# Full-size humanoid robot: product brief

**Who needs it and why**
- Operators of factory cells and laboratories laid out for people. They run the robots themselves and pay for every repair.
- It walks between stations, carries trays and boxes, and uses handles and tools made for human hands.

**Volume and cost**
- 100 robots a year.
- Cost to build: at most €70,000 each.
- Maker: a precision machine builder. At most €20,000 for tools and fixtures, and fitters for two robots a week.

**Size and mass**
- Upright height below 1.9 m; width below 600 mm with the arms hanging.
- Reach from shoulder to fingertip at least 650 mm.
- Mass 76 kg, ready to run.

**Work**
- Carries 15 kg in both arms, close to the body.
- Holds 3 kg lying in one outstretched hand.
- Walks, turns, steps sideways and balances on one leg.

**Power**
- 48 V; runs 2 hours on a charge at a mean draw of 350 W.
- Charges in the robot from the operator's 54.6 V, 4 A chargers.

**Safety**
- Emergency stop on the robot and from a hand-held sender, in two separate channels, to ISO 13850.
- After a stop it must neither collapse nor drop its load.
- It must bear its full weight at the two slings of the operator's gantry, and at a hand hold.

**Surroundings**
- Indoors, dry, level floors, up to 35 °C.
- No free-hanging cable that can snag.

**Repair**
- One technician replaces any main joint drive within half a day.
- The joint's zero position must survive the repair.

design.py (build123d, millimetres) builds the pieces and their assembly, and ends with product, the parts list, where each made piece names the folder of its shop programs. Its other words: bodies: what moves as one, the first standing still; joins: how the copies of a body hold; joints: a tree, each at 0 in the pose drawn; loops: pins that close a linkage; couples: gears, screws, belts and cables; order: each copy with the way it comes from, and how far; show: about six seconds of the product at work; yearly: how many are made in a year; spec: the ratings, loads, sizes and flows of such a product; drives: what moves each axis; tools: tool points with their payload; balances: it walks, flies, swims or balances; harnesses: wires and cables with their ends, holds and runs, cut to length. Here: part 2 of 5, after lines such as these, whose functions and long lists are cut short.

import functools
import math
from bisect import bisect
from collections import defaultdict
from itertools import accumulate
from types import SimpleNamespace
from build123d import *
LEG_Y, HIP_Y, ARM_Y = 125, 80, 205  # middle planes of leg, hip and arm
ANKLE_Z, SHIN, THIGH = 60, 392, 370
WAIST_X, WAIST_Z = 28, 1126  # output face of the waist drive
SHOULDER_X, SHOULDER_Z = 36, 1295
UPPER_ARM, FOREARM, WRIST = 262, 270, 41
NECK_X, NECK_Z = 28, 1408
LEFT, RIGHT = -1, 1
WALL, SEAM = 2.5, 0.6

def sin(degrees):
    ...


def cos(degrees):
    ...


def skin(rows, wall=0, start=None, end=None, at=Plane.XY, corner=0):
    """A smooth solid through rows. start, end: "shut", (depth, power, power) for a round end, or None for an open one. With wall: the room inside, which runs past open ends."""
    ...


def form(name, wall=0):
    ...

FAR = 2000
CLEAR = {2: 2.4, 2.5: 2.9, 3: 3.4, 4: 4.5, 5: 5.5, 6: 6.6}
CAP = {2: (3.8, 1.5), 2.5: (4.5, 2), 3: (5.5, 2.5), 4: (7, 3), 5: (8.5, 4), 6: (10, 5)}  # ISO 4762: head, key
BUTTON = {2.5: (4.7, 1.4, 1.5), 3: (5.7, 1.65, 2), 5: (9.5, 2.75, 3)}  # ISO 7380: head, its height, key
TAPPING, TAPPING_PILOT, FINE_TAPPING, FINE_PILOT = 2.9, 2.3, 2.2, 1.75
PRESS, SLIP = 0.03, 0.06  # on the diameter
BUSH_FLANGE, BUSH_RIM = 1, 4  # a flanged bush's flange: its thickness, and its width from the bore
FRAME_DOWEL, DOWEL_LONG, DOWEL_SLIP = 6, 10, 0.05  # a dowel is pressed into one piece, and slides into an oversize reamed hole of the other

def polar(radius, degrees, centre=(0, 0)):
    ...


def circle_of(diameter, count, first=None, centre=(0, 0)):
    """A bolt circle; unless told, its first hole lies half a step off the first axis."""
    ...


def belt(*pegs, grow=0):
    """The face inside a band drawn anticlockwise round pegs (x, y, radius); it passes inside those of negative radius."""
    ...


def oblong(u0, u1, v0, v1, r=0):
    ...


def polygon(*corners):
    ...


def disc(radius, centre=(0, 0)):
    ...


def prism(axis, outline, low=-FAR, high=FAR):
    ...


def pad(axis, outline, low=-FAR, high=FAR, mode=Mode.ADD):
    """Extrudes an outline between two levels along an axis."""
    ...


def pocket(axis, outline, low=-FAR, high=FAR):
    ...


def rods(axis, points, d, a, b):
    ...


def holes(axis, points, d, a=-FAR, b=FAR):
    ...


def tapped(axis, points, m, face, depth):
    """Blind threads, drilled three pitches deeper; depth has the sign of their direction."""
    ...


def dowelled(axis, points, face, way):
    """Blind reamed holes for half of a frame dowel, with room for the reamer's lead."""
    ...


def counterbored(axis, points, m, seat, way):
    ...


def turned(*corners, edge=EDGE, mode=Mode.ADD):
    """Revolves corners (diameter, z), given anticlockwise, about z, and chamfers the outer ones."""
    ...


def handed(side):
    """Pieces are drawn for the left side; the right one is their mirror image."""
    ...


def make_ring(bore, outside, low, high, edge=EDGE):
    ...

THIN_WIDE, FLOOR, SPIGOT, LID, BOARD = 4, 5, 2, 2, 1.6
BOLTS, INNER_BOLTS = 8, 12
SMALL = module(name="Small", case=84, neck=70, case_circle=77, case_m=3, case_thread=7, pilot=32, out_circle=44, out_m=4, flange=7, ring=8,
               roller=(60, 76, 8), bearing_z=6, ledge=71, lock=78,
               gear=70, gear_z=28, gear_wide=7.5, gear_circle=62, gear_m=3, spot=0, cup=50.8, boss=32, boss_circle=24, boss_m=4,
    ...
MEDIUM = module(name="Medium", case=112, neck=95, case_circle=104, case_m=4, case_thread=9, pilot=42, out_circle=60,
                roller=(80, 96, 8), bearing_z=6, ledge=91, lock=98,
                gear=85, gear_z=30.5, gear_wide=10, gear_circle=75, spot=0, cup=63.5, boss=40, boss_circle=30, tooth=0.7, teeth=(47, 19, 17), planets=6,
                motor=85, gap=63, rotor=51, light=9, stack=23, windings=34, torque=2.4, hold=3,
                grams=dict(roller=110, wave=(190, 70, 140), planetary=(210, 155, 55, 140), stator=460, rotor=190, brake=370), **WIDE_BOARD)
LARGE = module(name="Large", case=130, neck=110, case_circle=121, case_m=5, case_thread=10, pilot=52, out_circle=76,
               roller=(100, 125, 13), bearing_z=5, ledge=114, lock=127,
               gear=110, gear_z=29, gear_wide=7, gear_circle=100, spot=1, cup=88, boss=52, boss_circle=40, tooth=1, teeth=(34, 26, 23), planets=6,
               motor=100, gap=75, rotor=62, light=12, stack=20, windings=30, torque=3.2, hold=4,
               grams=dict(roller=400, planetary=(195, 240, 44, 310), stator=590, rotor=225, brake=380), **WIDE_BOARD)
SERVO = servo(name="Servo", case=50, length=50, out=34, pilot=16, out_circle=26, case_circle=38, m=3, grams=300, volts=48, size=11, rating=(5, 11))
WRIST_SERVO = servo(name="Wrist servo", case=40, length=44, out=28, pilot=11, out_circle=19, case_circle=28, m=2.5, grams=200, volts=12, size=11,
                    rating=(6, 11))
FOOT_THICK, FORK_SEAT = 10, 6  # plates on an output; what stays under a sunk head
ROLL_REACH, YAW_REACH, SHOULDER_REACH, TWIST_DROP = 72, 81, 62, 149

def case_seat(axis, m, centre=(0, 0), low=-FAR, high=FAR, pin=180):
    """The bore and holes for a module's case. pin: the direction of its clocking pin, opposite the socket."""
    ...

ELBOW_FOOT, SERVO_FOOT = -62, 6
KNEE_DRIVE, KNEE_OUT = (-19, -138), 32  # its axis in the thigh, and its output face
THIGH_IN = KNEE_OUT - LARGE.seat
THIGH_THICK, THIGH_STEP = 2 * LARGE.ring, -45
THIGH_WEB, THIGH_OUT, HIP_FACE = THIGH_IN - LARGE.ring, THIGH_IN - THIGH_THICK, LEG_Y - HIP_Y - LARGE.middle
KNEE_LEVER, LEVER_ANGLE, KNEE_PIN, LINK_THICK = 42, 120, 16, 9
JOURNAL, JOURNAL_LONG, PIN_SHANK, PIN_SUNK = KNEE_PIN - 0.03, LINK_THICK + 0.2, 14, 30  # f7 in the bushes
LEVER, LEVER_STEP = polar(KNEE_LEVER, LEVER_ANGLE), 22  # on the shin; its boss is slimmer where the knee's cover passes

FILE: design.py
CRANK_THICK, CRANK_SEAT, THIGH_SUNK = 7, 4, 2  # the crank's button heads and the drive's screws are sunk
LINK_Y = KNEE_OUT + CRANK_THICK
KNEE_LINK = math.hypot(KNEE_DRIVE[0], THIGH + KNEE_DRIVE[1])
KNEE_BEARING, HEAD_OUT, HEAD_IN = (30, 55, 17), -8, 30  # 32006, back to back
KNEE_SEAT = KNEE_BEARING[1] - PRESS
THIGH_POSTS, KNEE_POSTS = [(-56, -62), (-5, -228), (-5, -280)], [(-2, -316), (-24, -313)]
THIGH_BACK_POSTS, AXLE_BORE, AXLE_SEAT, AXLE_HEAD, AXLE_NUT = [(33, -56), (15, -222)], 19, 32, (38, 2), 7
THIGH_RIB, RIB_TOP = [(11, -211, 10), (2, -318, 4), (10, -304, 9)], 12
SHIN_PLUG = (-52, -196)  # where the wires of the shin are plugged in


def make_thigh_frame(side):
    hub, ring, knee = LARGE.out_circle / 2 + 8, LARGE.case / 2 + 2, (0, -THIGH)
    with BuildPart() as frame:
        pad("y", belt((0, 0, hub), (*KNEE_DRIVE, ring), (*knee, 29), (84, -240, -60), (*KNEE_DRIVE, ring)), THIGH_OUT, THIGH_IN)
        pocket("y", between(v0=THIGH_STEP), high=THIGH_WEB)
        pad("y", disc(hub - 2), THIGH_IN, HIP_FACE)
        pad("y", disc(AXLE_SEAT / 2 + 4, knee), THIGH_IN, HEAD_OUT)
        for ends in ((THIGH_RIB[0], THIGH_RIB[2]), THIGH_RIB[1:]):
            pad("y", belt(*ends), THIGH_IN, RIB_TOP)
        case_seat("y", LARGE, KNEE_DRIVE, pin=270)
        holes("y", circle_of(LARGE.case_circle, BOLTS, centre=KNEE_DRIVE), CAP[LARGE.case_m][0] + 0.5, THIGH_OUT, THIGH_OUT + THIGH_SUNK)
        holes("y", [(0, 0)], LARGE.pilot)
        counterbored("y", LARGE.out_holes, LARGE.out_m, HIP_FACE - FOOT_THICK, -1)
        holes("y", [(LARGE.key, 0)], LARGE.key_hole)
        holes("y", [knee], AXLE_SEAT)
        holes("y", [knee], AXLE_HEAD[0] + 0.5, THIGH_OUT, THIGH_OUT + AXLE_HEAD[1])
        pocket("y", belt((-38, -228, 16), (-28, -268, 9)))
        holes("y", THIGH_POSTS, CLEAR[3])
        tapped("y", KNEE_POSTS + THIGH_BACK_POSTS, 3, THIGH_OUT, 8)
        handed(side)
    return frame.part


def make_knee_crank(stock=0):
    """stock: what is left on the journal's diameter for grinding."""
    pin, top = (KNEE_LEVER, 0), CRANK_THICK + 0.5 + JOURNAL_LONG
    with BuildPart() as crank:
        pad("z", belt((0, 0, LARGE.out_circle / 2 + 7), (*pin, KNEE_PIN / 2 + 4)), 0, CRANK_THICK)
        holes("z", [(0, 0)], LARGE.pilot)
        holes("z", LARGE.out_holes, CLEAR[LARGE.out_m])
        holes("z", LARGE.out_holes, BUTTON[LARGE.out_m][0] + 0.5, CRANK_SEAT)
        holes("z", [(-LARGE.key, 0)], LARGE.key_hole)
        pad("z", disc(KNEE_PIN / 2 + 1.5, pin), CRANK_THICK, CRANK_THICK + 0.5)
        pad("z", disc((JOURNAL + stock) / 2, pin), CRANK_THICK, top)
        tapped("z", [pin], 6, top, -10)
    return crank.part


def make_knee_pin(stock=0):
    """The link's journal on the shin; its collar lies on z = 0. stock: what is left on both diameters for grinding."""
    shank, journal, collar, top = PIN_SHANK + PRESS + stock, JOURNAL + stock, KNEE_PIN + 3, 1 + JOURNAL_LONG
    with BuildPart() as pin:
        turned((0, -PIN_SUNK), (shank, -PIN_SUNK), (shank, 0), (collar, 0), (collar, 1), (journal, 1), (journal, top), (0, top), edge=0.3 + stock / 3)
        tapped("z", [(0, 0)], 6, top, -10)
    return pin.part


def make_knee_link():
    eye, half = KNEE_PIN / 2 + 5, 9
    with BuildPart() as link:
        pad("z", belt((0, 0, eye), (26, -half - 40, -40), (KNEE_LINK - 26, -half - 40, -40), (KNEE_LINK, 0, eye), (KNEE_LINK - 26, half + 40, -40),
                      (26, half + 40, -40)), 0, LINK_THICK)
        holes("z", [(0, 0), (KNEE_LINK, 0)], KNEE_PIN + 2)
    return link.part


def make_link_retainer():
    with BuildPart() as screw:
        turned((0, -8), (6, -8), (6, 0), (20, 0), (20, 1), (12, 2), (0, 2), edge=0)
        pocket("z", polygon(*circle_of(3.5, 6)), -1)
    return screw.part


def make_knee_axle():
    """Pressed into the thigh up to its head; the nut draws head, thigh and both bearings together."""
    bore, (head, sunk), seat, step, end = KNEE_BEARING[0], AXLE_HEAD, AXLE_SEAT + 2 * PRESS, HEAD_OUT - THIGH_OUT - 0.5, HEAD_IN - THIGH_OUT
    tip = end + AXLE_NUT + 1
    with BuildPart() as axle:
        turned((AXLE_BORE, 2), (AXLE_BORE + 4, 0), (head, 0), (head, sunk), (seat, sunk), (seat, step), (bore, step), (bore, end - 2), (bore - 3, end - 2),
               (bore - 3, end + 0.5), (bore, end + 0.5), (bore, tip), (AXLE_BORE + 4, tip), (AXLE_BORE, tip - 2))
    return axle.part


def make_knee_nut():
    with BuildPart() as nut:
        turned((30, 0), (38, 0), (45, 1.5), (45, AXLE_NUT), (30, AXLE_NUT))
        with PolarLocations(22.5, 4):
            Box(4, 5, 3 * AXLE_NUT, mode=Mode.SUBTRACT)
    return nut.part


# ---------------------------------------------------------------- shin, ankle and foot
ANKLE_DRIVES = {"upper": ((2, -150), 1), "lower": ((7, -240), -1)}  # axis in the shin; the side that the output faces
ANKLE_LEVER, HEEL_RISE, HEEL_HALF, STUD = 68, 4, 24, 13
BALL, STUD_NECK, STUD_FILLET, STUD_FLATS, STUD_HEXAGON, STUD_M, STUD_LONG, STUD_BOSS = 18, 9, 1.5, 14, 3.5, 10, 15, 10.5
HEEL_PIN = polar(ANKLE_LEVER, HEEL_RISE, (0, ANKLE_Z))
# A pin-and-block joint: the pitch pin goes right through the cross and the roll pin, and lies between two caps. The cross's four faces
# run on the flanges of the bushes.
EAR, YOKE_HALF, ANKLE_PIN, ROLL_PIN, PIN_SCREW = (17, 25), 12, 10, 14, (0, -12)
PIN_PLAY, PIN_END_PLAY, CROSS_PLAY = 0.02, 0.4, 0.4
CROSS_HALF, EAR_BUSH = EAR[0] - BUSH_FLANGE - CROSS_PLAY / 2, EAR[1] - EAR[0] + BUSH_FLANGE
ANKLE_CAP, ANKLE_CAP_THICK, ANKLE_CAP_CIRCLE, ANKLE_CAP_BOLTS = 25, 1.5, 19, 6
SHIN_IN, SHIN_POSTS, SHIN_OUTER_POSTS = 14, [(-14, -92), (-10, -322)], [(12, -322)]
SHIN_CAP_POST, CALF_SCREW, CALF_LUG = [(17, -86)], [(-20, -104)], (38, 46.5)  # the outer cover's top screw goes into a lug of the cap
SOLE, SOLE_PLATE, SENSOR, YOKE_BASE = 4, 11, 25, 31  # their top faces
SENSOR_BOLTS, YOKE_BOLTS = circle_of(50, 4), [(x, y) for x in (-11, 11) for y in (-19, 19)]
FOOT_POSTS = [(-125, -24), (-125, 24), (84, -14), (84, 14)]
EYE_LONG, EYE_THREAD, JAM_NUT, ROD_M, ROD_THREAD = 34, 15, 4, 8, 20


def make_shin_frame(side):
    (upper, _), (lower, _) = ANKLE_DRIVES.values()
    ring, head, half = SMALL.case / 2 + 3, KNEE_BEARING[1] / 2 + 7, SMALL.ring / 2
    boss, eye = ((*LEVER, PIN_SHANK / 2 + wall) for wall in (3.5, 6))
    with BuildPart() as frame:
        pad("y", belt((0, 0, head), boss, (0, 0, head), (-88, -40, -60), (*upper, ring), (-28, -262, 10), (-58, -340, -40), (0, -SHIN, 13), (59, -314, -42),
                      (*lower, ring), (*upper, ring), (77, -68, -50)), HEAD_OUT, SHIN_IN)
        room = oblong(-FAR, FAR, lower[1] - ring + 1.5, upper[1] + ring - 1.5)
        pocket("y", room, half)
        pocket("y", room, high=-half)
        pad("y", belt((0, 0, head), boss), SHIN_IN, HEAD_IN)
        pad("y", belt((0, 0, head), eye), LEVER_STEP, HEAD_IN)
        pad("y", disc(eye[2], LEVER), HEAD_IN, LINK_Y - 0.5)
        holes("y", [LEVER], PIN_SHANK)
        holes("y", [(0, 0)], KNEE_BEARING[1] - 6)
        holes("y", [(0, 0)], KNEE_SEAT, -FAR, HEAD_OUT + KNEE_BEARING[2])
        holes("y", [(0, 0)], KNEE_SEAT, HEAD_IN - KNEE_BEARING[2])
        pad("y", belt((0, -SHIN, 13), (8, -348, 6), (-8, -348, 6)), -EAR[1], EAR[1])
        pocket("x", oblong(-EAR[0], EAR[0], -SHIN - 30, 36 - SHIN, 5))
        holes("y", [(0, -SHIN)], ANKLE_PIN + 2)
        holes("y", circle_of(ANKLE_CAP_CIRCLE, ANKLE_CAP_BOLTS, centre=(0, -SHIN)), 2.5, -EAR[1], EAR[1])
        for centre, pin in ((upper, 270), (lower, 315)):
            case_seat("y", SMALL, centre, pin=pin)
        pocket("y", belt((-2, -52, 10), (-3, -64, 12)))
        holes("y", SHIN_POSTS, CLEAR[3])
        holes("y", SHIN_OUTER_POSTS + SHIN_CAP_POST, 3)
        handed(side)
    return frame.part


def make_ankle_cap():
    """One on each ear of the shin's fork keeps the pitch pin in."""
    with BuildPart() as cap:
        add(make_ring(4, ANKLE_CAP, 0, ANKLE_CAP_THICK, 0))
        holes("z", circle_of(ANKLE_CAP_CIRCLE, ANKLE_CAP_BOLTS), CLEAR[2.5])
    return cap.part


def make_ankle_crank():
    hub, tip = SMALL.out_circle / 2 + 7, (ANKLE_LEVER, 0)
    with BuildPart() as crank:
        pad("z", belt((0, 0, hub), (42, -31, -20), (*tip, STUD_BOSS), (42, 31, -20)), 0, FOOT_THICK)
        pad("z", disc(STUD_BOSS, tip), FOOT_THICK - STUD_LONG, 0)
        holes("z", [(0, 0)], SMALL.pilot)
        counterbored("z", SMALL.out_holes, SMALL.out_m, FORK_SEAT, 1)
        holes("z", [(SMALL.key, 0)], SMALL.key_hole)
        holes("z", [tip], STUD_M)
    return crank.part


def make_ball_stud():
    """With the body's weight on the ball of one foot, its neck sees 105 MPa."""
    shoulder, neck = STUD - STUD_HEXAGON, STUD_NECK / 2
    with BuildPart() as stud:
        Sphere(BALL / 2)
        revolve(Plane.XZ * belt((0, 0, 0), (neck, 0, 0), (neck + STUD_FILLET, shoulder - STUD_FILLET, -STUD_FILLET), (STUD_FLATS / 2 - 0.5, shoulder, 0),
                                (STUD_FLATS / 2 - 0.5, STUD, 0), (0, STUD, 0)), Axis.Z)
        pad("z", polygon(*circle_of(STUD_FLATS / cos(30), 6)), shoulder, STUD)
        turned((0, STUD), (STUD_M, STUD), (STUD_M, STUD + STUD_LONG), (0, STUD + STUD_LONG), edge=0)
    return stud.part


def make_rod_end():
    """Its shank points to +z, its eye is square to x."""
    with BuildPart() as end:
        pad("x", belt((0, 0, 12.5), (0, 15, 3.8)), -3.5, 3.5)
        turned((0, 13), (6.5, 13), (12, 18), (12, EYE_LONG), (ROD_M, EYE_LONG), (ROD_M, EYE_LONG - EYE_THREAD), (0, EYE_LONG - EYE_THREAD), edge=0)
        Sphere(BALL / 2 + 0.03, mode=Mode.SUBTRACT)
    return end.part


def rod_length(which):
    (x, z), _ = ANKLE_DRIVES[which]
    return math.hypot(x, SHIN + z, SMALL.middle + FOOT_THICK - HEEL_HALF) - 2 * (EYE_LONG - EYE_THREAD + 2)


def make_ankle_rod(which):
    return make_ring(0, ROD_M, 0, rod_length(which), 0.5)


def make_ankle_cross():
    with BuildPart() as cross:
        pad("y", belt((-CROSS_HALF, -7, 0), (-CROSS_HALF + 3, -10, 0), (CROSS_HALF - 3, -10, 0), (CROSS_HALF, -7, 0), (CROSS_HALF, 7, 0),
                      (CROSS_HALF - 3, 10, 0), (-CROSS_HALF + 3, 10, 0), (-CROSS_HALF, 7, 0)), -CROSS_HALF, CROSS_HALF)
        holes("x", [(0, 0)], ROLL_PIN)
        holes("y", [(0, 0)], ANKLE_PIN)
        holes("z", [PIN_SCREW], 4, 0)
    return cross.part


def make_roll_pin_blank(stock=0):
    """Its middle lies at the origin. stock: what is left on its diameter for grinding."""
    return make_ring(0, ROLL_PIN - PIN_PLAY + stock, -EAR[1], EAR[1], 0.8 + stock / 2)


def make_roll_pin(stock=0):
    with BuildPart() as pin:
        add(make_roll_pin_blank(stock))
        holes("y", [(0, 0)], ANKLE_PIN + 0.2)
    return pin.part


def make_foot_yoke():
    (near, far), top, (x, z) = EAR, ANKLE_Z + YOKE_HALF, HEEL_PIN
    with BuildPart() as part:
        pad("y", belt((-far, SENSOR, 0), (34, SENSOR + 6, 6), (x, z, STUD_BOSS + 0.5), (far + 9, YOKE_BASE + 19, -9), (far, top, 0), (near, top, 0),
                      (near - 5, YOKE_BASE + 5, -5), (5 - near, YOKE_BASE + 5, -5), (-near, top, 0), (-far, top, 0)), -YOKE_HALF, YOKE_HALF)
        pad("y", oblong(-far, far, SENSOR, YOKE_BASE), -far, far)
        pad("y", disc(STUD_BOSS, HEEL_PIN), -HEEL_HALF, HEEL_HALF)
        holes("x", [(0, ANKLE_Z)], ROLL_PIN + 2, -far, far)
        holes("z", YOKE_BOLTS, CLEAR[4])
        for way in (-1, 1):
            tapped("y", [HEEL_PIN], STUD_M, way * HEEL_HALF, -way * (STUD_LONG + 2.5))
    return part.part


def make_force_sensor():
    with BuildPart() as sensor:
        turned((0, SOLE_PLATE), (64, SOLE_PLATE), (64, SENSOR - 1), (56, SENSOR - 1), (56, SENSOR), (0, SENSOR))
        holes("z", SENSOR_BOLTS, 5, SOLE_PLATE, SOLE_PLATE + 7)
        holes("z", YOKE_BOLTS, 4, SENSOR - 7, SENSOR)
    return sensor.part


def footprint(grow):
    return belt((-141, 0, 48), (-110, -3, 48), (-15, -343, -300), (58, -3, 43), (58, 3, 43), (-15, 343, -300), (-110, 3, 48), grow=grow)


def make_foot_plate():
    with BuildPart() as plate:
        pad("z", footprint(-5), SOLE, SOLE_PLATE)
        counterbored("z", SENSOR_BOLTS, 5, SOLE + 3, -1)
        counterbored("z", FOOT_POSTS, 3, SOLE + 3, -1)
        pocket("z", oblong(-112, -48, -24, 24, 10), SOLE + 3)
    return plate.part


def make_sole():
    with BuildPart() as sole:
        pad("z", footprint(0), 0, SOLE)
        holes("z", SENSOR_BOLTS, 11)
    return sole.part


# ---------------------------------------------------------------- torso
SIDE_OUT = ARM_Y - SHOULDER_REACH - SMALL.seat
SIDE_IN, TORSO_FRONT, TORSO_BACK, PANEL = SIDE_OUT - SMALL.ring, -26, 100, 4
BASE_BOLTS = [(WAIST_X + x, WAIST_Z + FOOT_THICK / 2) for x in (-36, -12, 12, 36)]
BASE_DOWELS = [(WAIST_X + x, WAIST_Z + FOOT_THICK / 2) for x in (-24, 24)]
HOIST_X, HOIST_Z, HOIST_SLEEVE = 20, 1346, 10  # an eye on each side of the neck takes the gantry's slings
HOIST_BLOCK = (36, 28, 18)  # length, depth and height of the block that it stands on
HOIST_BOLTS, HOIST_AT = [(HOIST_X + x, HOIST_Z) for x in (-11, 11)], (HOIST_X, HOIST_BLOCK[1] / 2 - SIDE_IN)
EYE_COLLAR, EYE_SHANK = 20, 25
RESISTOR_AT, RESISTOR_HALF = (WAIST_X, -62), 25
RESISTOR_BOLTS = [(RESISTOR_AT[0] + way * 19.85, RESISTOR_AT[1] + way * 10.7) for way in (-1, 1)]  # Arcol HS50
FRONT_BOLTS, BACK_BOLTS = ([(y * (SIDE_OUT - 4), z) for y in (-1, 1) for z in levels] for levels in ((1165, 1235, 1305), (1190, 1245, 1305)))
NECK_SEAT = 1318
NECK_BOLTS = [(y, NECK_SEAT - 4) for y in (-18, 18)]
FAN_AT, FLANK_POSTS, VENT_POSTS, LINER_POSTS = (28, 1168), [(0, 1199), (44, 1199)], [(28, 1141)], [(16, 1232), (52, 1232)]
FAN_BOLTS = circle_of(32 / cos(45), 4, centre=FAN_AT)
CHEST_POSTS, BACK_POSTS, PACK_POSTS = ([(y * across, z) for y in (-1, 1) for z in levels] for across,
                                       levels in ((70, (1160, 1290)), (83, (1216, 1269)), (76, (1200, 1285))))
COLLAR_POSTS = [(80, -8), (80, 8)]
BATTERY, BATTERY_BOLTS = (TORSO_BACK + PANEL, 178, 66, 1095, 1315), [(y, z) for y in (-74, 74) for z in (1178, 1305)]
CELL_ROW = (198, 1105, 1245)  # back, bottom and top of the pack's sixth row, whose 13 cells stand upright, seven and six
POWER_BOARD, POWER_Z, SPACER = (150, 96), 1208, 5
POWER_BOLTS = [(y, z) for y in (-69, 69) for z in (-40, 40)]
COMPUTERS = {"Perception computer": (-1, 55, 1170, 1280, 32), "Motion computer": (1, 42, 1185, 1255, 20)}  # side of the plate, half width, bottom, top, depth
COOLER_Z, COOLER, COOLER_DEEP = 1225, 60, 12  # the perception computer's own fan
STOP_AT, SWITCH_AT, CHARGE_AT, STOP_Y, BUTTON_WALL = (146, 1242), (146, 1150), (146, 1108), 93, 4
DOCK_Z, DOCK_BODY, DOCK_REACH = 1280, (16, 6, 3), 10  # half width, half height, corner; how far it enters the pack
DOCK_BOLTS = [(-21, DOCK_Z), (21, DOCK_Z)]
# The handle's bar lies under the hood of the battery's lid; its legs reach over the back plate, and are screwed to the neck plate.
HANDLE_BAR, HANDLE_LEGS, HANDLE_FEET, HANDLE_LOW, HANDLE_TOP = (182, 193, 39), (14, 27), (52, 92), 1322, 1333  # bar: front, back, half width
HANDLE_BOLTS = [(x, way * sum(HANDLE_LEGS) / 2) for x in (60, 82) for way in (-1, 1)]
# The radio stop's receiver and the network unit lie on the windows of the side plates, where their aerials are clear of the frame.
SIDE_WINDOW, RADIO_X, RADIO_HALF, RADIO_DEEP, RADIO_PLUG = (62, 84, 1180, 1246), 73, 13, 16, 1230
RADIO_BOLTS = [(RADIO_X, 1171), (RADIO_X, 1255)]
SERVICE_Z, SERVICE_HALF, SERVICE_OUT = 1222, 10, 135  # the network unit's RJ45 socket, behind an opening in the right flank


def computer_bolts(name):
    _, half, low, top, _ = COMPUTERS[name]
    return [(y * (half - 6), z) for y in (-1, 1) for z in (low - 5, top + 5)]


def cooler_outline(grow=0):
    half = COOLER / 2 + grow
    return oblong(-half, half, COOLER_Z - half, COOLER_Z + half, 4 + grow)


def dock_outline(grow=0):
    wide, high, corner = (size + grow for size in DOCK_BODY)
    return oblong(-wide, wide, DOCK_Z - high, DOCK_Z + high, corner)


def make_torso_base():
    with BuildPart() as base:
        pad("z", oblong(WAIST_X - 46, WAIST_X + 46, -SIDE_IN, SIDE_IN, 2), WAIST_Z, WAIST_Z + FOOT_THICK)
        holes("z", [(WAIST_X, 0)], MEDIUM.pilot)
        holes("z", circle_of(MEDIUM.out_circle, BOLTS, centre=(WAIST_X, 0)), CLEAR[MEDIUM.out_m])
        holes("z", [(WAIST_X - MEDIUM.key, 0)], MEDIUM.key_hole)
        holes("z", RESISTOR_BOLTS, 3)
        pocket("z", oblong(WAIST_X - 28, WAIST_X + 28, 46, 74, 10), WAIST_Z + 4)
        for way in (-1, 1):
            tapped("y", BASE_BOLTS, 5, way * SIDE_IN, -way * 10)
            dowelled("y", BASE_DOWELS, way * SIDE_IN, -way)
    return base.part


def make_torso_side():
    with BuildPart() as plate:
        pad("y", belt((TORSO_FRONT + 8, WAIST_Z + 8, 8), (WAIST_X + 42, WAIST_Z + 8, 8), (TORSO_BACK - 8, 1180, 8), (TORSO_BACK - 8, 1312, 8),
                      *[(*point, 7) for point in HOIST_BOLTS[::-1]], (TORSO_FRONT + 8, 1312, 8)), 0, SMALL.ring)
        case_seat("y", SMALL, (SHOULDER_X, SHOULDER_Z), pin=90)
        holes("y", BASE_BOLTS, CLEAR[5])
        holes("y", BASE_DOWELS, FRAME_DOWEL + DOWEL_SLIP)
        holes("y", HOIST_BOLTS, 5)
        holes("y", [FAN_AT], 38)
        holes("y", FAN_BOLTS + FLANK_POSTS + VENT_POSTS + LINER_POSTS + RADIO_BOLTS, 3)
        pocket("y", oblong(*SIDE_WINDOW, 8))
        tapped("x", [(4, z) for y, z in FRONT_BOLTS if y > 0], 4, TORSO_FRONT, 9)
        tapped("x", [(4, z) for y, z in BACK_BOLTS if y > 0], 4, TORSO_BACK, -9)
    return plate.part


def make_hoist_block():
    """Its middle lies at the origin."""
    long, deep, high = HOIST_BLOCK
    with BuildPart() as block:
        pad("z", oblong(-long / 2, long / 2, -deep / 2, deep / 2, 1), -high / 2, high / 2)
        holes("y", [(x - HOIST_X, 0) for x, _ in HOIST_BOLTS], CLEAR[5])
        holes("z", [(0, 0)], 8)
    return block.part


def make_eye_bolt():
    """DIN 580 M8 with a long shank; its collar lies on z = 0."""
    with BuildPart() as bolt:
        with Locations((0, 0, 18)):
            Torus(14, 4, rotation=(0, 90, 0))
        keep("x", between(v0=1))
        turned((0, -EYE_SHANK), (8, -EYE_SHANK), (8, 0), (EYE_COLLAR, 0), (EYE_COLLAR, 3), (12, 6), (0, 6), edge=0)
    return bolt.part


def make_brake_resistor():
    (x, y), base = RESISTOR_AT, WAIST_Z + FOOT_THICK
    with BuildPart() as resistor:
        pad("x", oblong(y - 7, y + 7, base, base + 15, 2), x - RESISTOR_HALF, x + RESISTOR_HALF)
        pad("z", oblong(x - RESISTOR_HALF, x + RESISTOR_HALF, y - 14.5, y + 14.5, 2), base, base + 2.5)
        holes("z", RESISTOR_BOLTS, 3.2)
    return resistor.part


def make_chest_plate():
    with BuildPart() as plate:
        pad("z", oblong(-SIDE_OUT - 2, SIDE_OUT + 2, 1150, 1321, 6), 0, PANEL)
        holes("z", FRONT_BOLTS + NECK_BOLTS, CLEAR[4])
        holes("z", CHEST_POSTS + [p for name in COMPUTERS for p in computer_bolts(name)], 3)
        for y in (-74, 74):
            pocket("z", oblong(y - 13, y + 13, 1176, 1274, 8))
    return plate.part


def make_back_plate():
    with BuildPart() as plate:
        pad("z", belt((-84, 1169, 6), (84, 1169, 6), (SIDE_OUT - 4, 1188, 6), (SIDE_OUT - 4, 1315, 6), (4 - SIDE_OUT, 1315, 6),
                      (4 - SIDE_OUT, 1188, 6)), 0, PANEL)
        holes("z", BACK_BOLTS, CLEAR[4])
        holes("z", NECK_BOLTS, CLEAR[4])
        holes("z", BATTERY_BOLTS, 4)
        holes("z", BACK_POSTS + PACK_POSTS + DOCK_BOLTS + [(y, POWER_Z + z) for y, z in POWER_BOLTS], 3)
        holes("z", [(y, STOP_AT[1]) for y in (-81, 81)], 14)
        pocket("z", oblong(-48, 48, 1186, 1264, 12))
        pocket("z", dock_outline(0.5))
    return plate.part


def make_neck_plate():
    with BuildPart() as plate:
        pad("z", oblong(TORSO_FRONT, TORSO_BACK, -27, 27, 2), NECK_SEAT - 8, NECK_SEAT)
        holes("z", circle_of(SERVO.case_circle, 4, centre=(NECK_X, 0)), CLEAR[SERVO.m])
        holes("z", COLLAR_POSTS, 3)
        holes("z", HANDLE_BOLTS, 5)
        holes("z", [(NECK_X, 0)], 24)
        tapped("x", NECK_BOLTS, 4, TORSO_FRONT, 9)
        tapped("x", NECK_BOLTS, 4, TORSO_BACK, -9)
    return plate.part


def make_handle():
    """With the robot's weight on it, its legs see 145 MPa."""
    (front, back, half), (inner, outer), (toe, heel) = HANDLE_BAR, HANDLE_LEGS, HANDLE_FEET
    side = [(toe + 2, 2 - outer, 2), (front - 4, -outer - 4, -4), (front + 3, 3 - half, 3), (back - 3, 3 - half, 3)]
    gap = [(toe + 2, inner + 2, 2), (front - 6, inner - 6, -6), (front - 6, 6 - inner, -6), (toe + 2, -inner - 2, 2)]
    with BuildPart() as handle:
        pad("z", belt(*side, *[(x, -y, r) for x, y, r in side[::-1]], *gap), NECK_SEAT, HANDLE_TOP)
        pocket("y", between(u0=heel, v1=HANDLE_LOW))
        holes("z", HANDLE_BOLTS, CLEAR[5])
    return handle.part


def service_outline(grow=0):
    half = SERVICE_HALF + grow
    return oblong(RADIO_X - half, RADIO_X + half, SERVICE_Z - half, SERVICE_Z + half, 2 + grow)


def make_radio_unit(side):
    """The radio stop's receiver on the left; the network unit, with its service socket, on the right."""
    (_, low), (_, top) = RADIO_BOLTS
    with BuildPart() as unit:
        pad("y", belt((RADIO_X, low, 5), (RADIO_X, top, 5)), -SIDE_OUT - 2, -SIDE_OUT)
        pad("y", oblong(RADIO_X - RADIO_HALF, RADIO_X + RADIO_HALF, low + 5, top - 5, 3), -SIDE_OUT - RADIO_DEEP, -SIDE_OUT)
        holes("y", RADIO_BOLTS, CLEAR[3])
        if side == RIGHT:
            pad("y", service_outline(), -SERVICE_OUT, -SIDE_OUT)
            pocket("y", oblong(RADIO_X - 5.95, RADIO_X + 5.95, SERVICE_Z - 2.5, SERVICE_Z + 4.4), high=14 - SERVICE_OUT)  # RJ45, IEC 60603-7
            pocket("y", oblong(RADIO_X - 3.1, RADIO_X + 3.1, SERVICE_Z - 5.3, SERVICE_Z), high=14 - SERVICE_OUT)
        handed(side)
    return unit.part


def make_battery():
    front, back, half, low, top = BATTERY
    with BuildPart() as battery:
        pad("z", oblong(front, back, -half, half, 6), low, top - 8)
        pad("z", oblong(back - 20, CELL_ROW[0], -half, half, 6), *CELL_ROW[1:])
        pad("x", oblong(-half, half, top - 20, top - 6, 4), front, back - 10)
        for _, z in BATTERY_BOLTS[:2]:
            pad("x", oblong(-half - 14, half + 14, z - 6, z + 4, 4), front, front + 3)
        holes("x", BATTERY_BOLTS, CLEAR[4])
        pocket("x", dock_outline(0.05), front, front + DOCK_REACH)
    return battery.part


def make_battery_dock():
    """The pack plugs onto it as it is pushed home."""
    with BuildPart() as dock:
        pad("x", oblong(DOCK_BOLTS[0][0] - 4, DOCK_BOLTS[1][0] + 4, DOCK_Z - 8, DOCK_Z + 8, 4), TORSO_BACK - 2.5, TORSO_BACK)
        pad("x", dock_outline(), TORSO_BACK - 8, BATTERY[0] + DOCK_REACH)
        holes("x", DOCK_BOLTS, CLEAR[3])
    return dock.part


def make_computer(name):
    way, half, low, top, deep = COMPUTERS[name]
    face = TORSO_FRONT - PANEL * (way < 0)
    levels = lambda a, b: sorted((face + way * a, face + way * b))
    with BuildPart() as computer:
        pad("x", oblong(-half, half, low - 10, top + 10, 4), *levels(0, 2))
        pad("x", oblong(-half, half, low, top, 4), *levels(0, deep))
        for y in range(12 - half, half - 8, 8):
            pocket("x", oblong(y - 2.5, y + 2.5, low - 1, top + 1), *levels(0.55 * deep, deep))  # fins
        if way < 0:
            pad("x", cooler_outline(), *levels(deep, deep + COOLER_DEEP))
            pocket("x", disc(COOLER / 2 - 1.5, (0, COOLER_Z)) - disc(12, (0, COOLER_Z)), *levels(deep, deep + COOLER_DEEP))
        holes("x", computer_bolts(name), CLEAR[3])
    return computer.part


def make_fan():
    with BuildPart() as fan:
        pad("z", oblong(-20, 20, -20, 20, 3), 0, 10)
        turned((20, 1.5), (38, 1.5), (38, 10), (20, 10), edge=0, mode=Mode.SUBTRACT)
        for k in range(4):
            pocket("z", Rot(0, 0, 90 * k) * belt((13.5, -6, 2.8), (15, 0, 3.6), (13.5, 6, 2.8)))
        with Locations((0, 0, 5.5)), PolarLocations(13.5, 7), Locations(Rot(40, 0, 0)):
            Box(9, 8, 0.8)
        holes("z", circle_of(32 / cos(45), 4), CLEAR[3])
    return fan.part


def make_power_board():
    with BuildPart() as board:
        pad("z", oblong(-POWER_BOARD[0] / 2, POWER_BOARD[0] / 2, -POWER_BOARD[1] / 2, POWER_BOARD[1] / 2, 3), 0, BOARD)
        holes("z", POWER_BOLTS, 3.2)
    return board.part


def make_stop_button():
    """In a 16 mm hole; the panel's face is z = 0."""
    with BuildPart() as button:
        turned((0, -22), (15.8, -22), (15.8, 0), (20, 0), (20, 3), (12, 3), (12, 8), (24, 8), (24, 13), (16, 16), (0, 16))
    return button.part


def make_charge_socket():
    """In a 16 mm hole, as the stop button."""
    with BuildPart() as socket:
        turned((0, -18), (15.8, -18), (15.8, 0), (19, 0), (19, 2), (15, 2), (15, 6), (12.5, 6), (12.5, -2), (0, -2))
        holes("z", [(-2.5, 0), (2.5, 0)], 2, -10, 0)
    return socket.part


# The power button, as sold
PANEL_PUSH_BUTTON_BARREL = 12  # barrel thread, major diameter
PANEL_PUSH_BUTTON_HEAD = 14  # head diameter
PANEL_PUSH_BUTTON_HEAD_H = 1.5  # head height
PANEL_PUSH_BUTTON_BUTTON = 9  # button diameter
PANEL_PUSH_BUTTON_RAISE = 0.3  # how far the button stands above the head
PANEL_PUSH_BUTTON_TRAVEL = 1.5  # button travel
PANEL_PUSH_BUTTON_THREAD_L = 12  # threaded length behind the panel's front
PANEL_PUSH_BUTTON_DEPTH = 18  # depth behind the panel's front, without the tabs
PANEL_PUSH_BUTTON_TABS = [[-2.5, 0], [2.5, 0]]  # tabs' places, x and y
PANEL_PUSH_BUTTON_TAB_L = 5  # tab length
PANEL_PUSH_BUTTON_NUT = 14  # nut across flats
PANEL_PUSH_BUTTON_PANEL = 2  # panel thickness for which the nut is drawn
PANEL_PUSH_BUTTON_RING = []  # diameter of the light ring, on lit sizes

def make_panel_push_button_body():
    with BuildPart() as body:
        with Locations((0, 0, PANEL_PUSH_BUTTON_HEAD_H / 2)):
            Cylinder(PANEL_PUSH_BUTTON_HEAD / 2, PANEL_PUSH_BUTTON_HEAD_H)
        chamfer(body.edges().sort_by(Axis.Z)[-1], 0.8)
        with Locations((0, 0, -PANEL_PUSH_BUTTON_THREAD_L / 2)):
            Cylinder(PANEL_PUSH_BUTTON_BARREL / 2, PANEL_PUSH_BUTTON_THREAD_L)
        with Locations((0, 0, -PANEL_PUSH_BUTTON_DEPTH / 2)):
            Cylinder(PANEL_PUSH_BUTTON_BARREL / 2 - 1, PANEL_PUSH_BUTTON_DEPTH)  # plastic switch block
        with Locations(*[(x, y, -PANEL_PUSH_BUTTON_DEPTH - PANEL_PUSH_BUTTON_TAB_L / 2) for x, y in PANEL_PUSH_BUTTON_TABS]):
            Box(0.5, 2.2 if PANEL_PUSH_BUTTON_BARREL < 14 else 2.8, PANEL_PUSH_BUTTON_TAB_L)
        with Locations(*[Location((x, y, -PANEL_PUSH_BUTTON_DEPTH - PANEL_PUSH_BUTTON_TAB_L + 2), (0, 90, 0)) for x, y in PANEL_PUSH_BUTTON_TABS]):
            Cylinder(0.6, 1, mode=Mode.SUBTRACT)
        for ring in PANEL_PUSH_BUTTON_RING:  # light ring round the button
            with Locations((0, 0, PANEL_PUSH_BUTTON_HEAD_H)):
                Cylinder(ring / 2, 0.5, mode=Mode.SUBTRACT)
        with Locations((0, 0, PANEL_PUSH_BUTTON_HEAD_H - 2.6 - PANEL_PUSH_BUTTON_TRAVEL)):
            Cylinder(PANEL_PUSH_BUTTON_BUTTON / 2 + 0.1, 9, align=(Align.CENTER, Align.CENTER, Align.MIN), mode=Mode.SUBTRACT)
    return body.part


def make_panel_push_button_button():
    with BuildPart() as button:
        with Locations((0, 0, PANEL_PUSH_BUTTON_HEAD_H - 2.5)):
            Cylinder(PANEL_PUSH_BUTTON_BUTTON / 2, 2.5 + PANEL_PUSH_BUTTON_RAISE, align=(Align.CENTER, Align.CENTER, Align.MIN))
        fillet(button.edges().sort_by(Axis.Z)[-1], 0.25)
    return button.part


def make_panel_push_button_nut():
    with BuildPart() as nut:
        with BuildSketch(Plane.XY.offset(-PANEL_PUSH_BUTTON_PANEL)):
            RegularPolygon(PANEL_PUSH_BUTTON_NUT / 2, 6, major_radius=False)
            Circle(PANEL_PUSH_BUTTON_BARREL / 2 + 0.04, mode=Mode.SUBTRACT)
        extrude(amount=-3)
    return nut.part


# ---------------------------------------------------------------- neck and head, from the pitch axis
NECK_FOOT = NECK_SEAT + SERVO.length - NECK_Z
NECK_IN, NECK_OUT = SERVO.length / 2, SERVO.length / 2 + SERVO_FOOT
FACE_X, NAPE_X, FACE_PLATE = -68, 38, 3
FACE_BOLTS, HELMET_POSTS = ([(-NECK_IN - SERVO_FOOT / 2, z) for z in levels] for levels in ((119, 158), (105, 150)))
VISOR_POSTS = [(-18, 59), (18, 59), (0, 166)]
FACE_UNITS = {"Depth camera": (42, 124, 149, 25), "Face display": (35, 74, 114, 8)}  # half width, bottom, top, depth

LENSES, LENS_Z, LENS_X = (-32, -10, 14, 32), sum(FACE_UNITS["Depth camera"][1:3]) / 2, FACE_X - FACE_PLATE - FACE_UNITS["Depth camera"][3]
# The camera looks through a flat, coated pane, bedded in elastic silicone at the bottom of a funnel in the visor. A foam mask between pane and camera
# keeps the light of the projector and of the display out of the lenses
PANE, MASK, MASK_HOLE, MASK_SQUEEZED = (44, 12, 1.1), (42, 11, 3), 11, 2.1  # half width, half height, thickness
PANE_X = LENS_X - MASK_SQUEEZED - PANE[2]
FUNNEL, FUNNEL_FLARE = (41, 8), (45, 30)  # half width and half height at its bottom; degrees, wider than the camera's view


def unit_bolts(name):
    _, low, top, _ = FACE_UNITS[name]
    return [(y, (low + top) / 2) for y in (-18, 18)]


def make_neck_bracket():
    with BuildPart() as bracket:
        pad("y", belt((0, 0, 24), (-18, NECK_FOOT + SERVO_FOOT, 0), (18, NECK_FOOT + SERVO_FOOT, 0)), NECK_IN, NECK_OUT)
        pad("z", belt((0, 0, 18), (18, NECK_OUT, 0), (-18, NECK_OUT, 0)), NECK_FOOT, NECK_FOOT + SERVO_FOOT)
        holes("y", SERVO.case_holes, CLEAR[SERVO.m])
        holes("z", [(0, 0)], SERVO.pilot)
        holes("z", SERVO.out_holes, CLEAR[SERVO.m])
    return bracket.part


def make_head_frame():
    with BuildPart() as frame:
        pad("y", belt((0, 0, 20), (NAPE_X - 6, 90, 6), (NAPE_X - 6, 158, 6), (FACE_X + 6, 162, 6), (FACE_X + 6, 72, 6), (-45, 28, -25)), -NECK_OUT,
            -NECK_IN)
        holes("y", [(0, 0)], SERVO.pilot)
        holes("y", SERVO.out_holes, CLEAR[SERVO.m])
        pocket("y", belt((-8, 64, 10), (12, 98, 10), (12, 142, 10), (-42, 144, 10), (-42, 84, 10)))
        tapped("x", FACE_BOLTS, 3, FACE_X, 7)
        tapped("x", HELMET_POSTS, 3, NAPE_X, -7)
    return frame.part


def make_face_plate():
    with BuildPart() as plate:
        pad("z", oblong(-36, 36, 52, 173, 8), 0, FACE_PLATE)
        holes("z", FACE_BOLTS + VISOR_POSTS + [p for name in FACE_UNITS for p in unit_bolts(name)], CLEAR[3])
        for name in FACE_UNITS:
            z = unit_bolts(name)[0][1]
            pocket("z", oblong(-9, 9, z - 6, z + 6, 3))  # for the USB-C plug
    return plate.part


def make_face_unit(name):
    half, low, top, deep = FACE_UNITS[name]
    face = FACE_X - FACE_PLATE
    with BuildPart() as unit:
        pad("x", oblong(-half, half, low, top, 6), face - deep, face)
        holes("x", unit_bolts(name), 3, face - 6, face)
        if "camera" in name:
            holes("x", [(y, LENS_Z) for y in LENSES], 9, LENS_X, LENS_X + 1)
    return unit.part


def centred(wide, high, corner, grow=0):
    return oblong(-wide - grow, wide + grow, -high - grow, high + grow, corner + grow)


def make_camera_pane():
    with BuildPart() as pane:
        pad("z", centred(*PANE[:2], 3), 0, PANE[2])
    return pane.part


def make_camera_mask():
    with BuildPart() as mask:
        pad("z", centred(*MASK[:2], 5), 0, MASK[2])
        holes("z", [(y, 0) for y in LENSES], MASK_HOLE)
    return mask.part


# ---------------------------------------------------------------- forearm and wrist, inside
TWIST_FACE = ELBOW_FOOT - SERVO.length
FOREARM_OUT, FOREARM_IN, WRIST_HALF, EYE_HALF = -20, -12.5, 12, 3.5
WRIST_LEVER, CYLINDER_TOP, CYLINDER_END = 24, -134, -228
FOREARM_POSTS, UNDER_POSTS = [(-4, -134), (-6, -238)], [(-16.25, -172), (-16.25, -212)]
CONVERTER_AT, CONVERTER_HALF, CONVERTER_HIGH = (-13, -178), 26, 12
CONVERTER_BOLTS = circle_of(2 * CONVERTER_HALF, 2, 90, CONVERTER_AT)
FOREARM_BACK, WRIST_FACE, WRIST_ARM, WRIST_PIN = 14, -19, 5, 10
# Each eye of the cylinder lies in a clevis, on a shoulder screw that bears in both cheeks. EYE_SEAT: its shoulder is sunk to here.
EYE_PIN, EYE_PIN_LONG, EYE_M, EYE_SEAT, EYE_RADIUS = 5, 16, 4, -6, 5.5
CLEVIS_HALF, CLEVIS_IN = EYE_HALF + 0.1, EYE_SEAT + EYE_PIN_LONG - 0.1
FOREARM_SLOT, LINK_SLOT = WRIST_LEVER - EYE_RADIUS - 2, 9.5  # their floors


def make_forearm_frame(side):
    top, eye, front, back = TWIST_FACE - SERVO_FOOT, (WRIST_LEVER, CYLINDER_TOP), WRIST_LEVER - EYE_RADIUS, WRIST_LEVER + EYE_RADIUS
    with BuildPart() as frame:
        pad("z", belt((0, 0, 19), (-20, FOREARM_OUT, 0), (back, FOREARM_OUT, 0), (back, CLEVIS_IN, 0)), top, TWIST_FACE)
        pad("y", belt((-20, top, 0), (-14, -208, 6), (0, -FOREARM, 9), (FOREARM_BACK - 6, -225, 6), (FOREARM_BACK + 10, -154, -10),
                      (*eye, EYE_RADIUS), (back, top, 0)), FOREARM_OUT, FOREARM_IN)
        pad("y", belt((*eye, EYE_RADIUS), (back, TWIST_FACE, 0), (front - 6, TWIST_FACE, 0), (front - 6, top, 0), (front - 5, top - 5, -5)), FOREARM_IN,
            CLEVIS_IN)
        pocket("x", oblong(-CLEVIS_HALF, CLEVIS_HALF, CYLINDER_TOP - 20, CYLINDER_TOP + EYE_RADIUS + 3.5, 3.2), FOREARM_SLOT)
        holes("z", [(0, 0)], SERVO.pilot, top, TWIST_FACE)
        holes("z", SERVO.out_holes, CLEAR[SERVO.m], top, TWIST_FACE)
        pad("y", disc(WRIST_PIN / 2 + 2.5, (0, -FOREARM)), FOREARM_IN, -WRIST_HALF - 0.1)
        pad("y", disc(WRIST_PIN / 2, (0, -FOREARM)), FOREARM_IN, WRIST_HALF + 0.1)
        tapped("y", [(0, -FOREARM)], 6, WRIST_HALF + 0.1, -9)
        holes("y", [eye], EYE_PIN, EYE_SEAT)
        tapped("y", [eye], EYE_M, EYE_SEAT, -8)
        holes("y", FOREARM_POSTS, CLEAR[3])
        holes("y", CONVERTER_BOLTS, 3)
        tapped("x", UNDER_POSTS, 3, FOREARM_BACK, -7)
        handed(side)
    return frame.part


def make_wrist_link(side):
    front, bridge, low = WRIST_FACE - WRIST_ARM, -14, -WRIST - 13
    with BuildPart() as link:
        pad("y", belt((0, 0, 9), (front + 4, -10, 4), (front, low, 0), (WRIST_FACE, low, 0), (WRIST_FACE + 3.5, bridge - 3.5, -3.5),
                      (4, bridge + 5, 5), (WRIST_LEVER, 0, EYE_RADIUS), (12.5, 11.2, -6)), -WRIST_HALF, WRIST_HALF)
        pocket("y", between(u0=LINK_SLOT), -CLEVIS_HALF, CLEVIS_HALF)
        pocket("y", between(u0=WRIST_LEVER - 8), CLEVIS_IN)
        holes("y", [(0, 0)], WRIST_PIN + 2)
        holes("y", [(WRIST_LEVER, 0)], EYE_PIN, EYE_SEAT)
        holes("y", [(WRIST_LEVER, 0)], EYE_M)
        holes("x", [(0, -WRIST)], WRIST_SERVO.pilot)
        holes("x", circle_of(WRIST_SERVO.out_circle, 4, centre=(0, -WRIST)), CLEAR[WRIST_SERVO.m])
        handed(side)
    return link.part


def make_wrist_cylinder():
    with BuildPart() as case:
        pad("z", oblong(WRIST_LEVER - 12, WRIST_LEVER + 12, -10, 10, 6), CYLINDER_END, CYLINDER_TOP - 8)
        pad("y", belt((WRIST_LEVER, CYLINDER_TOP, 5), (WRIST_LEVER, CYLINDER_TOP - 10, 5.5)), -EYE_HALF, EYE_HALF)
        holes("y", [(WRIST_LEVER, CYLINDER_TOP)], EYE_PIN)
        holes("z", [(WRIST_LEVER, 0)], 7.06, CYLINDER_END, CYLINDER_END + 62)
    return case.part


def make_wrist_ram():
    with BuildPart() as ram:
        add(rods("z", [(WRIST_LEVER, 0)], 7, 8 - FOREARM, CYLINDER_END + 38))
        pad("y", belt((WRIST_LEVER, -FOREARM, 5), (WRIST_LEVER, 9 - FOREARM, 3.8)), -EYE_HALF, EYE_HALF)
        holes("y", [(WRIST_LEVER, -FOREARM)], EYE_PIN)
    return ram.part


def make_hand_converter():
    with BuildPart() as unit:
        pad("z", oblong(-CONVERTER_HALF - 5, CONVERTER_HALF + 5, -9, 9, 3), 0, 2)
        pad("z", oblong(5 - CONVERTER_HALF, CONVERTER_HALF - 5, -9, 9, 2), 0, CONVERTER_HIGH)
        holes("z", circle_of(2 * CONVERTER_HALF, 2, 0), CLEAR[3])
    return unit.part


# ---------------------------------------------------------------- hand, from the wrist's roll axis
# A digit hangs along -z from its knuckle and curls toward +y.
KNUCKLE_Z, FINGER_PITCH, DIGIT_Y = -95, 19.5, -1
FINGERS = {name: 1 + (k - 1.5) * FINGER_PITCH for k, name in enumerate(("index", "middle", "ring", "little"))}
PHALANX, FINGER_TIP, THUMB_TIP, DIGIT_HALF, NOSE = 40, 48, 32, 8, (-4, 1.5)
LINK_ROOT, LINK_TIP, CHEEK = (5.6, 2), (-4.2, 4.2), 4.3  # the crossed link's pins, from the knuckle and from the middle joint
FINGER_LINK = math.dist(LINK_ROOT, (LINK_TIP[0], LINK_TIP[1] - PHALANX))
DIGIT_BOLTS, DIGIT_SERVO, HUB_PINS = [(0, 20), (0, 42)], (9, 51), [(0, -2.2), (0, 2.2)]
SWING_AT, THUMB_SEAT, THUMB_LEAN = (-34, -33), (-22, -3), 30  # the seat is measured from the swing axis
FINGER_CURL, THUMB_CURL, THUMB_SWING = 4, 25, 20
PALM_IN, PALM_OUT = DIGIT_Y - DIGIT_HALF, DIGIT_Y - DIGIT_HALF - 4
HAND_POSTS = [(-8.75, -64), (10.75, -64)]
PALM_POSTS = [(34, -34)]
PALM_BOARD, PALM_SPACER = (52, 18), 3  # the board lies on the upper screws of the middle and the little finger
PALM_BOARD_AT, PALM_BOARD_BOLTS = (FINGERS["ring"], DIGIT_Y + DIGIT_HALF + PALM_SPACER, KNUCKLE_Z + DIGIT_BOLTS[1][1]), circle_of(2 * FINGER_PITCH, 2, 0)
PAD, PAD_SEAT, PAD_BACK = (9, 14, 3), 4.4, 14  # rubber on each tip: its sizes, its flat, and its middle from the tip's end


def make_palm_frame(side):
    near = WRIST_FACE + WRIST_SERVO.length
    with BuildPart() as frame:
        pad("y", belt((-33, -80, 4), (35, -80, 4), (35, -29, 4), (near + 9, -19, -5), (near + 4, -14, 0), (near, -14, 0), (near - 5, -19, -5),
                      (-20, -28, 4), (-30, -38, -5), (-33, -47, 4)), PALM_OUT, PALM_IN)
        pad("x", belt((0, 0, 18), (PALM_OUT - 6, -15.5, -6), (PALM_OUT, -42, 0), (PALM_IN, -42, 0), (PALM_IN + 5, -37, -5)), near, near + 4)
        holes("x", WRIST_SERVO.case_holes, CLEAR[WRIST_SERVO.m])
        holes("y", [(x, KNUCKLE_Z + z) for x in FINGERS.values() for _, z in DIGIT_BOLTS] + [(SWING_AT[0] + z, SWING_AT[1]) for _,
            z in DIGIT_BOLTS], 2)
        holes("y", HAND_POSTS + PALM_POSTS, 2.5)
        handed(side)
    return frame.part


def make_palm_board():
    wide, high = PALM_BOARD
    with BuildPart() as board:
        pad("z", oblong(-wide / 2, wide / 2, -high / 2, high / 2, 2), 0, BOARD)
        holes("z", PALM_BOARD_BOLTS, 2.2)
    return board.part


def make_digit_servo():
    with BuildPart() as case:
        pad("z", oblong(-7.5, 7.5, -DIGIT_HALF, DIGIT_HALF, 2), *DIGIT_SERVO)
        pad("x", belt((0, 0, 7), (0, 12, 6.9)), *NOSE)
        add(rods("x", [LINK_ROOT], 1.5, NOSE[1], 4))
        holes("x", [(0, 0)], 8.06)
        holes("y", DIGIT_BOLTS, CLEAR[2])
    return case.part


def make_digit_hub():
    with BuildPart() as hub:
        pad("x", disc(4), *NOSE)
        holes("x", HUB_PINS, 2)
    return hub.part


def make_phalanx():
    with BuildPart() as phalanx:
        pad("x", belt((0, 0, 7.5), (0, -PHALANX, 7)), -DIGIT_HALF, DIGIT_HALF)
        pad("z", oblong(-DIGIT_HALF, DIGIT_HALF, -7.6, 7.6, 4), mode=Mode.INTERSECT)
        pocket("x", oblong(-9, 9, -9, 9), -CHEEK, CHEEK)
        pocket("x", oblong(-9, 9, -PHALANX - 9, 9 - PHALANX), -CHEEK, CHEEK)
        pocket("z", oblong(NOSE[1] + 0.2, CHEEK, -6.2, 6.2))
        holes("x", [*HUB_PINS, (0, -PHALANX)], 2)
        holes("x", [tip_pin((FINGER_CURL + THUMB_CURL) / 2)], 3.6, CHEEK)  # the link's pin goes in here
    return phalanx.part


def turn(point, degrees):
    return (point[0] * cos(degrees) - point[1] * sin(degrees), point[0] * sin(degrees) + point[1] * cos(degrees))


def tip_curl(curl):
    """How far the crossed link bends the middle joint when the knuckle is bent by curl."""
    y, z = turn(LINK_ROOT, -curl)
    apart, arm = math.hypot(y, z + PHALANX), math.hypot(*LINK_TIP)
    return math.degrees(math.atan2(z + PHALANX, y) + math.acos((apart**2 + arm**2 - FINGER_LINK**2) / (2 * apart * arm)) - math.atan2(LINK_TIP[1],
        LINK_TIP[0]))


def tip_pin(curl):
    y, z = turn(LINK_TIP, tip_curl(curl))
    return (y, z - PHALANX)


def make_digit_tip(length):
    rows = [(9 - length, -6.5, 6.5, -5, 6, 2.4), (-length / 2, -7.5, 7.5, -6.3, 6.8, 2.7), (-8, -7.8, 7.8, -6.8, 6.8, 3)]
    with BuildPart() as tip:
        add(skin(rows, start=(9, 2.2, 2.2)))
        pad("x", belt((0, 0, 6), (*LINK_TIP, 2.4), (0, -10, 5.5)), *NOSE)
        holes("x", [(0, 0)], 2.3)
        holes("x", [LINK_TIP], 1.5)
        pocket("y", pad_outline(PAD_BACK - length, 0.2), PAD_SEAT)
    return tip.part


def pad_outline(middle=0, grow=0):
    wide, long = PAD[0] / 2 + grow, PAD[1] / 2 + grow
    return oblong(-wide, wide, middle - long, middle + long, 3)


def make_finger_pad():
    with BuildPart() as cushion:
        pad("z", pad_outline(), 0, PAD[2])
    return cushion.part


def make_finger_link():
    with BuildPart() as link:
        pad("z", belt((0, 0, 2.2), (6, -11.4, -10), (FINGER_LINK - 6, -11.4, -10), (FINGER_LINK, 0, 2.2), (FINGER_LINK - 6, 11.4, -10),
                      (6, 11.4, -10)), 0, 1.5)
        holes("z", [(0, 0), (FINGER_LINK, 0)], 1.6)
    return link.part


def make_thumb_bracket():
    along = lambda a, b: polar(b, -THUMB_LEAN, polar(a, 90 - THUMB_LEAN, THUMB_SEAT))
    with BuildPart() as bracket:
        pad("z", belt((0, 0, 7.5), (-12, 7, 0), (-12, -7, 0)), -DIGIT_HALF, DIGIT_HALF)
        pad("y", polygon(along(16, 0), along(-16, 0), along(-16, 8), (-9, -DIGIT_HALF), (-9, along(16, 0)[1])), -7, 7)
        pocket("z", oblong(-9, 9, -9, 9), -CHEEK, CHEEK)
        holes("z", [(x, y) for y, x in HUB_PINS], 2)
        with Locations(Pos(THUMB_SEAT[0], 0, THUMB_SEAT[1]) * Rot(0, THUMB_LEAN, 0)):
            holes("x", [(0, -11), (0, 11)], FINE_PILOT, 0, 6.5)
    return bracket.part


# ================================================================ covers, cut from the skin
POST, SUNK, WELL = 9.5, 3, 6.4  # posts; what stays under a screw's head; the well above it
HALF_SEAM, GLUE = SEAM / 2, 0.2


def posts(axis, points, face, way):
    return rods(axis, points, POST, face, face + way * 220)


def hollow(name, *stay):
    """Takes the room out of a skin, but for the posts that stay."""
    room = form(name, WALL)
    add(room.cut(*stay) if stay else room, mode=Mode.SUBTRACT)


def wells(axis, points, face, way, m=3):
    holes(axis, points, CLEAR[m], face, face + way * FAR)
    holes(axis, points, WELL, face + way * SUNK, face + way * FAR)


def pilots(axis, points, face, way, depth=12):
    holes(axis, points, TAPPING_PILOT, face, face + way * depth)


def keep(axis, outline, low=-FAR, high=FAR):
    pad(axis, outline, low, high, Mode.INTERSECT)


def between(u0=-FAR, u1=FAR, v0=-FAR, v1=FAR):
    return oblong(u0, u1, v0, v1)


def layer(name, thick):
    """A panel that is glued on the outer side of a skin."""
    add(Pos(0, -thick, 0) * form(name), mode=Mode.INTERSECT)
    add(Pos(0, -GLUE, 0) * form(name), mode=Mode.SUBTRACT)


# ---------------------------------------------------------------- head
VISOR_EDGE = [(-150, 1426, 5), (-8, 1451, 30), (8, 1490, 60), (25, 1545, 64), (30, 1680, 5), (-150, 1680, 5)]
FACE_EDGE = (200, (-228, 1518))  # radius and centre
NECK_ROOM, HEAD_AT = 32, Pos(NECK_X, 0, NECK_Z)


def in_world(points):
    return [(y, NECK_Z + z) for y, z in points]


def funnel(grow=0):
    """What the camera sees through the visor."""
    bottom = NECK_X + PANE_X - WALL
    rings = [(bottom - far, [half + far * sin(flare) / cos(flare) for half, flare in zip(FUNNEL, FUNNEL_FLARE)]) for far in (0, 30)]
    return Solid.make_loft([(Pos(x, 0, NECK_Z + LENS_Z) * (Plane.YZ * centred(*halves, 4, grow))).outer_wire() for x, halves in rings])


def make_visor():
    face, seat, level = NECK_X + FACE_X - FACE_PLATE, NECK_X + PANE_X, Pos(0, NECK_Z + LENS_Z)
    with BuildPart() as visor:
        add(form("head"))
        keep("y", belt(*VISOR_EDGE) & disc(*FACE_EDGE))
        hollow("head", *posts("x", in_world(VISOR_POSTS), face, -1), funnel(WALL))
        pad("x", level * centred(*PANE[:2], 3, WALL), seat - WALL, seat + 1)
        add(funnel(), mode=Mode.SUBTRACT)
        pocket("x", level * centred(*FUNNEL, 4), seat - WALL, seat)
        pocket("x", level * centred(*PANE[:2], 3, 0.5), seat, seat + 1)
        pilots("x", in_world(VISOR_POSTS), face, -1)
    return visor.part


def make_head_shell():
    with BuildPart() as shell:
        add(form("head"))
        keep("y", belt(*VISOR_EDGE) - disc(FACE_EDGE[0] + 0.05, FACE_EDGE[1]))
        hollow("head")
        pocket("y", disc(NECK_ROOM, (NECK_X, NECK_Z)))
    return shell.part


def make_helmet():
    face, nape = NECK_X + NAPE_X, in_world(HELMET_POSTS)
    with BuildPart() as helmet:
        add(form("head"))
        keep("y", between(u0=NECK_X - 10))
        pocket("y", belt(*VISOR_EDGE, grow=SEAM))
        hollow("head", *posts("x", nape, face, 1))
        pocket("y", disc(NECK_ROOM, (NECK_X, NECK_Z)))
        add(rods("x", nape, POST, face, 92))
        wells("x", nape, face, 1)
        pocket("x", oblong(-24, 24, 1517, 1521, 1.9), 80)  # vent
    return helmet.part


def make_neck_cover():
    with BuildPart() as cover:
        pad("y", disc(36), -19, 19)
        fillet(cover.edges().filter_by(GeomType.CIRCLE), 6)
        keep("y", polygon((0, 0), (8, -18), (50, -18), (50, 50), (8, 50)))
        holes("y", [(0, 0)], SERVO.case + 0.2)
    return cover.part


# ---------------------------------------------------------------- torso and pelvis
CHEST_EDGE = [(-20, 980, 20), (20, 980, 20), (40, 1160, 52), (40, 1270, 68), (80, 1400, 8), (-80, 1400, 8), (-40, 1270, 68), (-40, 1160, 52)]
BACK_EDGE = [(-18, 1042, 34), (18, 1042, 34), (10, 1150, 86), (40, 1270, 63), (80, 1400, 8), (-80, 1400, 8), (-40, 1270, 63), (-10, 1150, 86)]
WAIST_ARCH = [(-110, 930, 5), (135, 930, 5), (26, 1040, 36), (-5, 1030, 36)]
VENT_DUCT = (9, 47, 1148.5, 1183)  # it leads the fan's air out through the slots
VENT_EDGE = [(14, 1108, 12), (39, 1108, 12), (43, 1174, 12), (14, 1174, 12)]
LINER_EDGE = [(16, 1246, 34), (56, 1246, 34), (62, 1313, 31), (10, 1313, 31)]
TAIL_EDGE = [(-30, 958, 14), (30, 958, 14), (80, 1020, 4), (-80, 1020, 4)]
HOOD, TAIL_SCREWS = (46, 1298, 1346, 199), [(-24, 985), (24, 985)]
SHOULDER_ROOM, BELLY_SPLIT, NAPE, PACK_LID = 44, 1, 112, 164
PRINT_TILT = 14  # the flanks and the chest are drawn tilted, as they stand in the printer


def middle_panel(way, grow):
    """What the chest or the back takes of the torso's skin."""
    return prism("x", belt(*(BACK_EDGE if way > 0 else CHEST_EDGE), grow=grow), *sorted((SHOULDER_X + way * grow * -1, way * FAR)))


def make_flank(side):
    with BuildPart() as flank:
        add(form("torso"))
        keep("z", between(v1=-HALF_SEAM))
        add([middle_panel(-1, HALF_SEAM), middle_panel(1, HALF_SEAM)], mode=Mode.SUBTRACT)
        hollow("torso", *posts("y", FLANK_POSTS, -SIDE_OUT, -1))
        pocket("y", belt(*WAIST_ARCH))
        pocket("y", belt(*VENT_EDGE, grow=HALF_SEAM))
        pocket("y", belt(*LINER_EDGE, grow=HALF_SEAM), high=-SIDE_OUT)
        add(form("pack", -1), mode=Mode.SUBTRACT)
        wells("y", FLANK_POSTS, -SIDE_OUT, -1)
        if side == RIGHT:
            pocket("y", service_outline(1))
        add(flank.part.rotate(Axis.X, -PRINT_TILT, transform=True), mode=Mode.REPLACE)
        handed(side)
    return flank.part


def make_shoulder_liner(side):
    with BuildPart() as liner:
        add(form("torso"))
        keep("y", belt(*LINER_EDGE, grow=-HALF_SEAM), high=-SIDE_OUT)
        hollow("torso", *posts("y", LINER_POSTS, -SIDE_OUT, -1))
        pocket("y", disc(SHOULDER_ROOM, (SHOULDER_X, SHOULDER_Z)))
        wells("y", LINER_POSTS, -SIDE_OUT, -1)
        handed(side)
    return liner.part
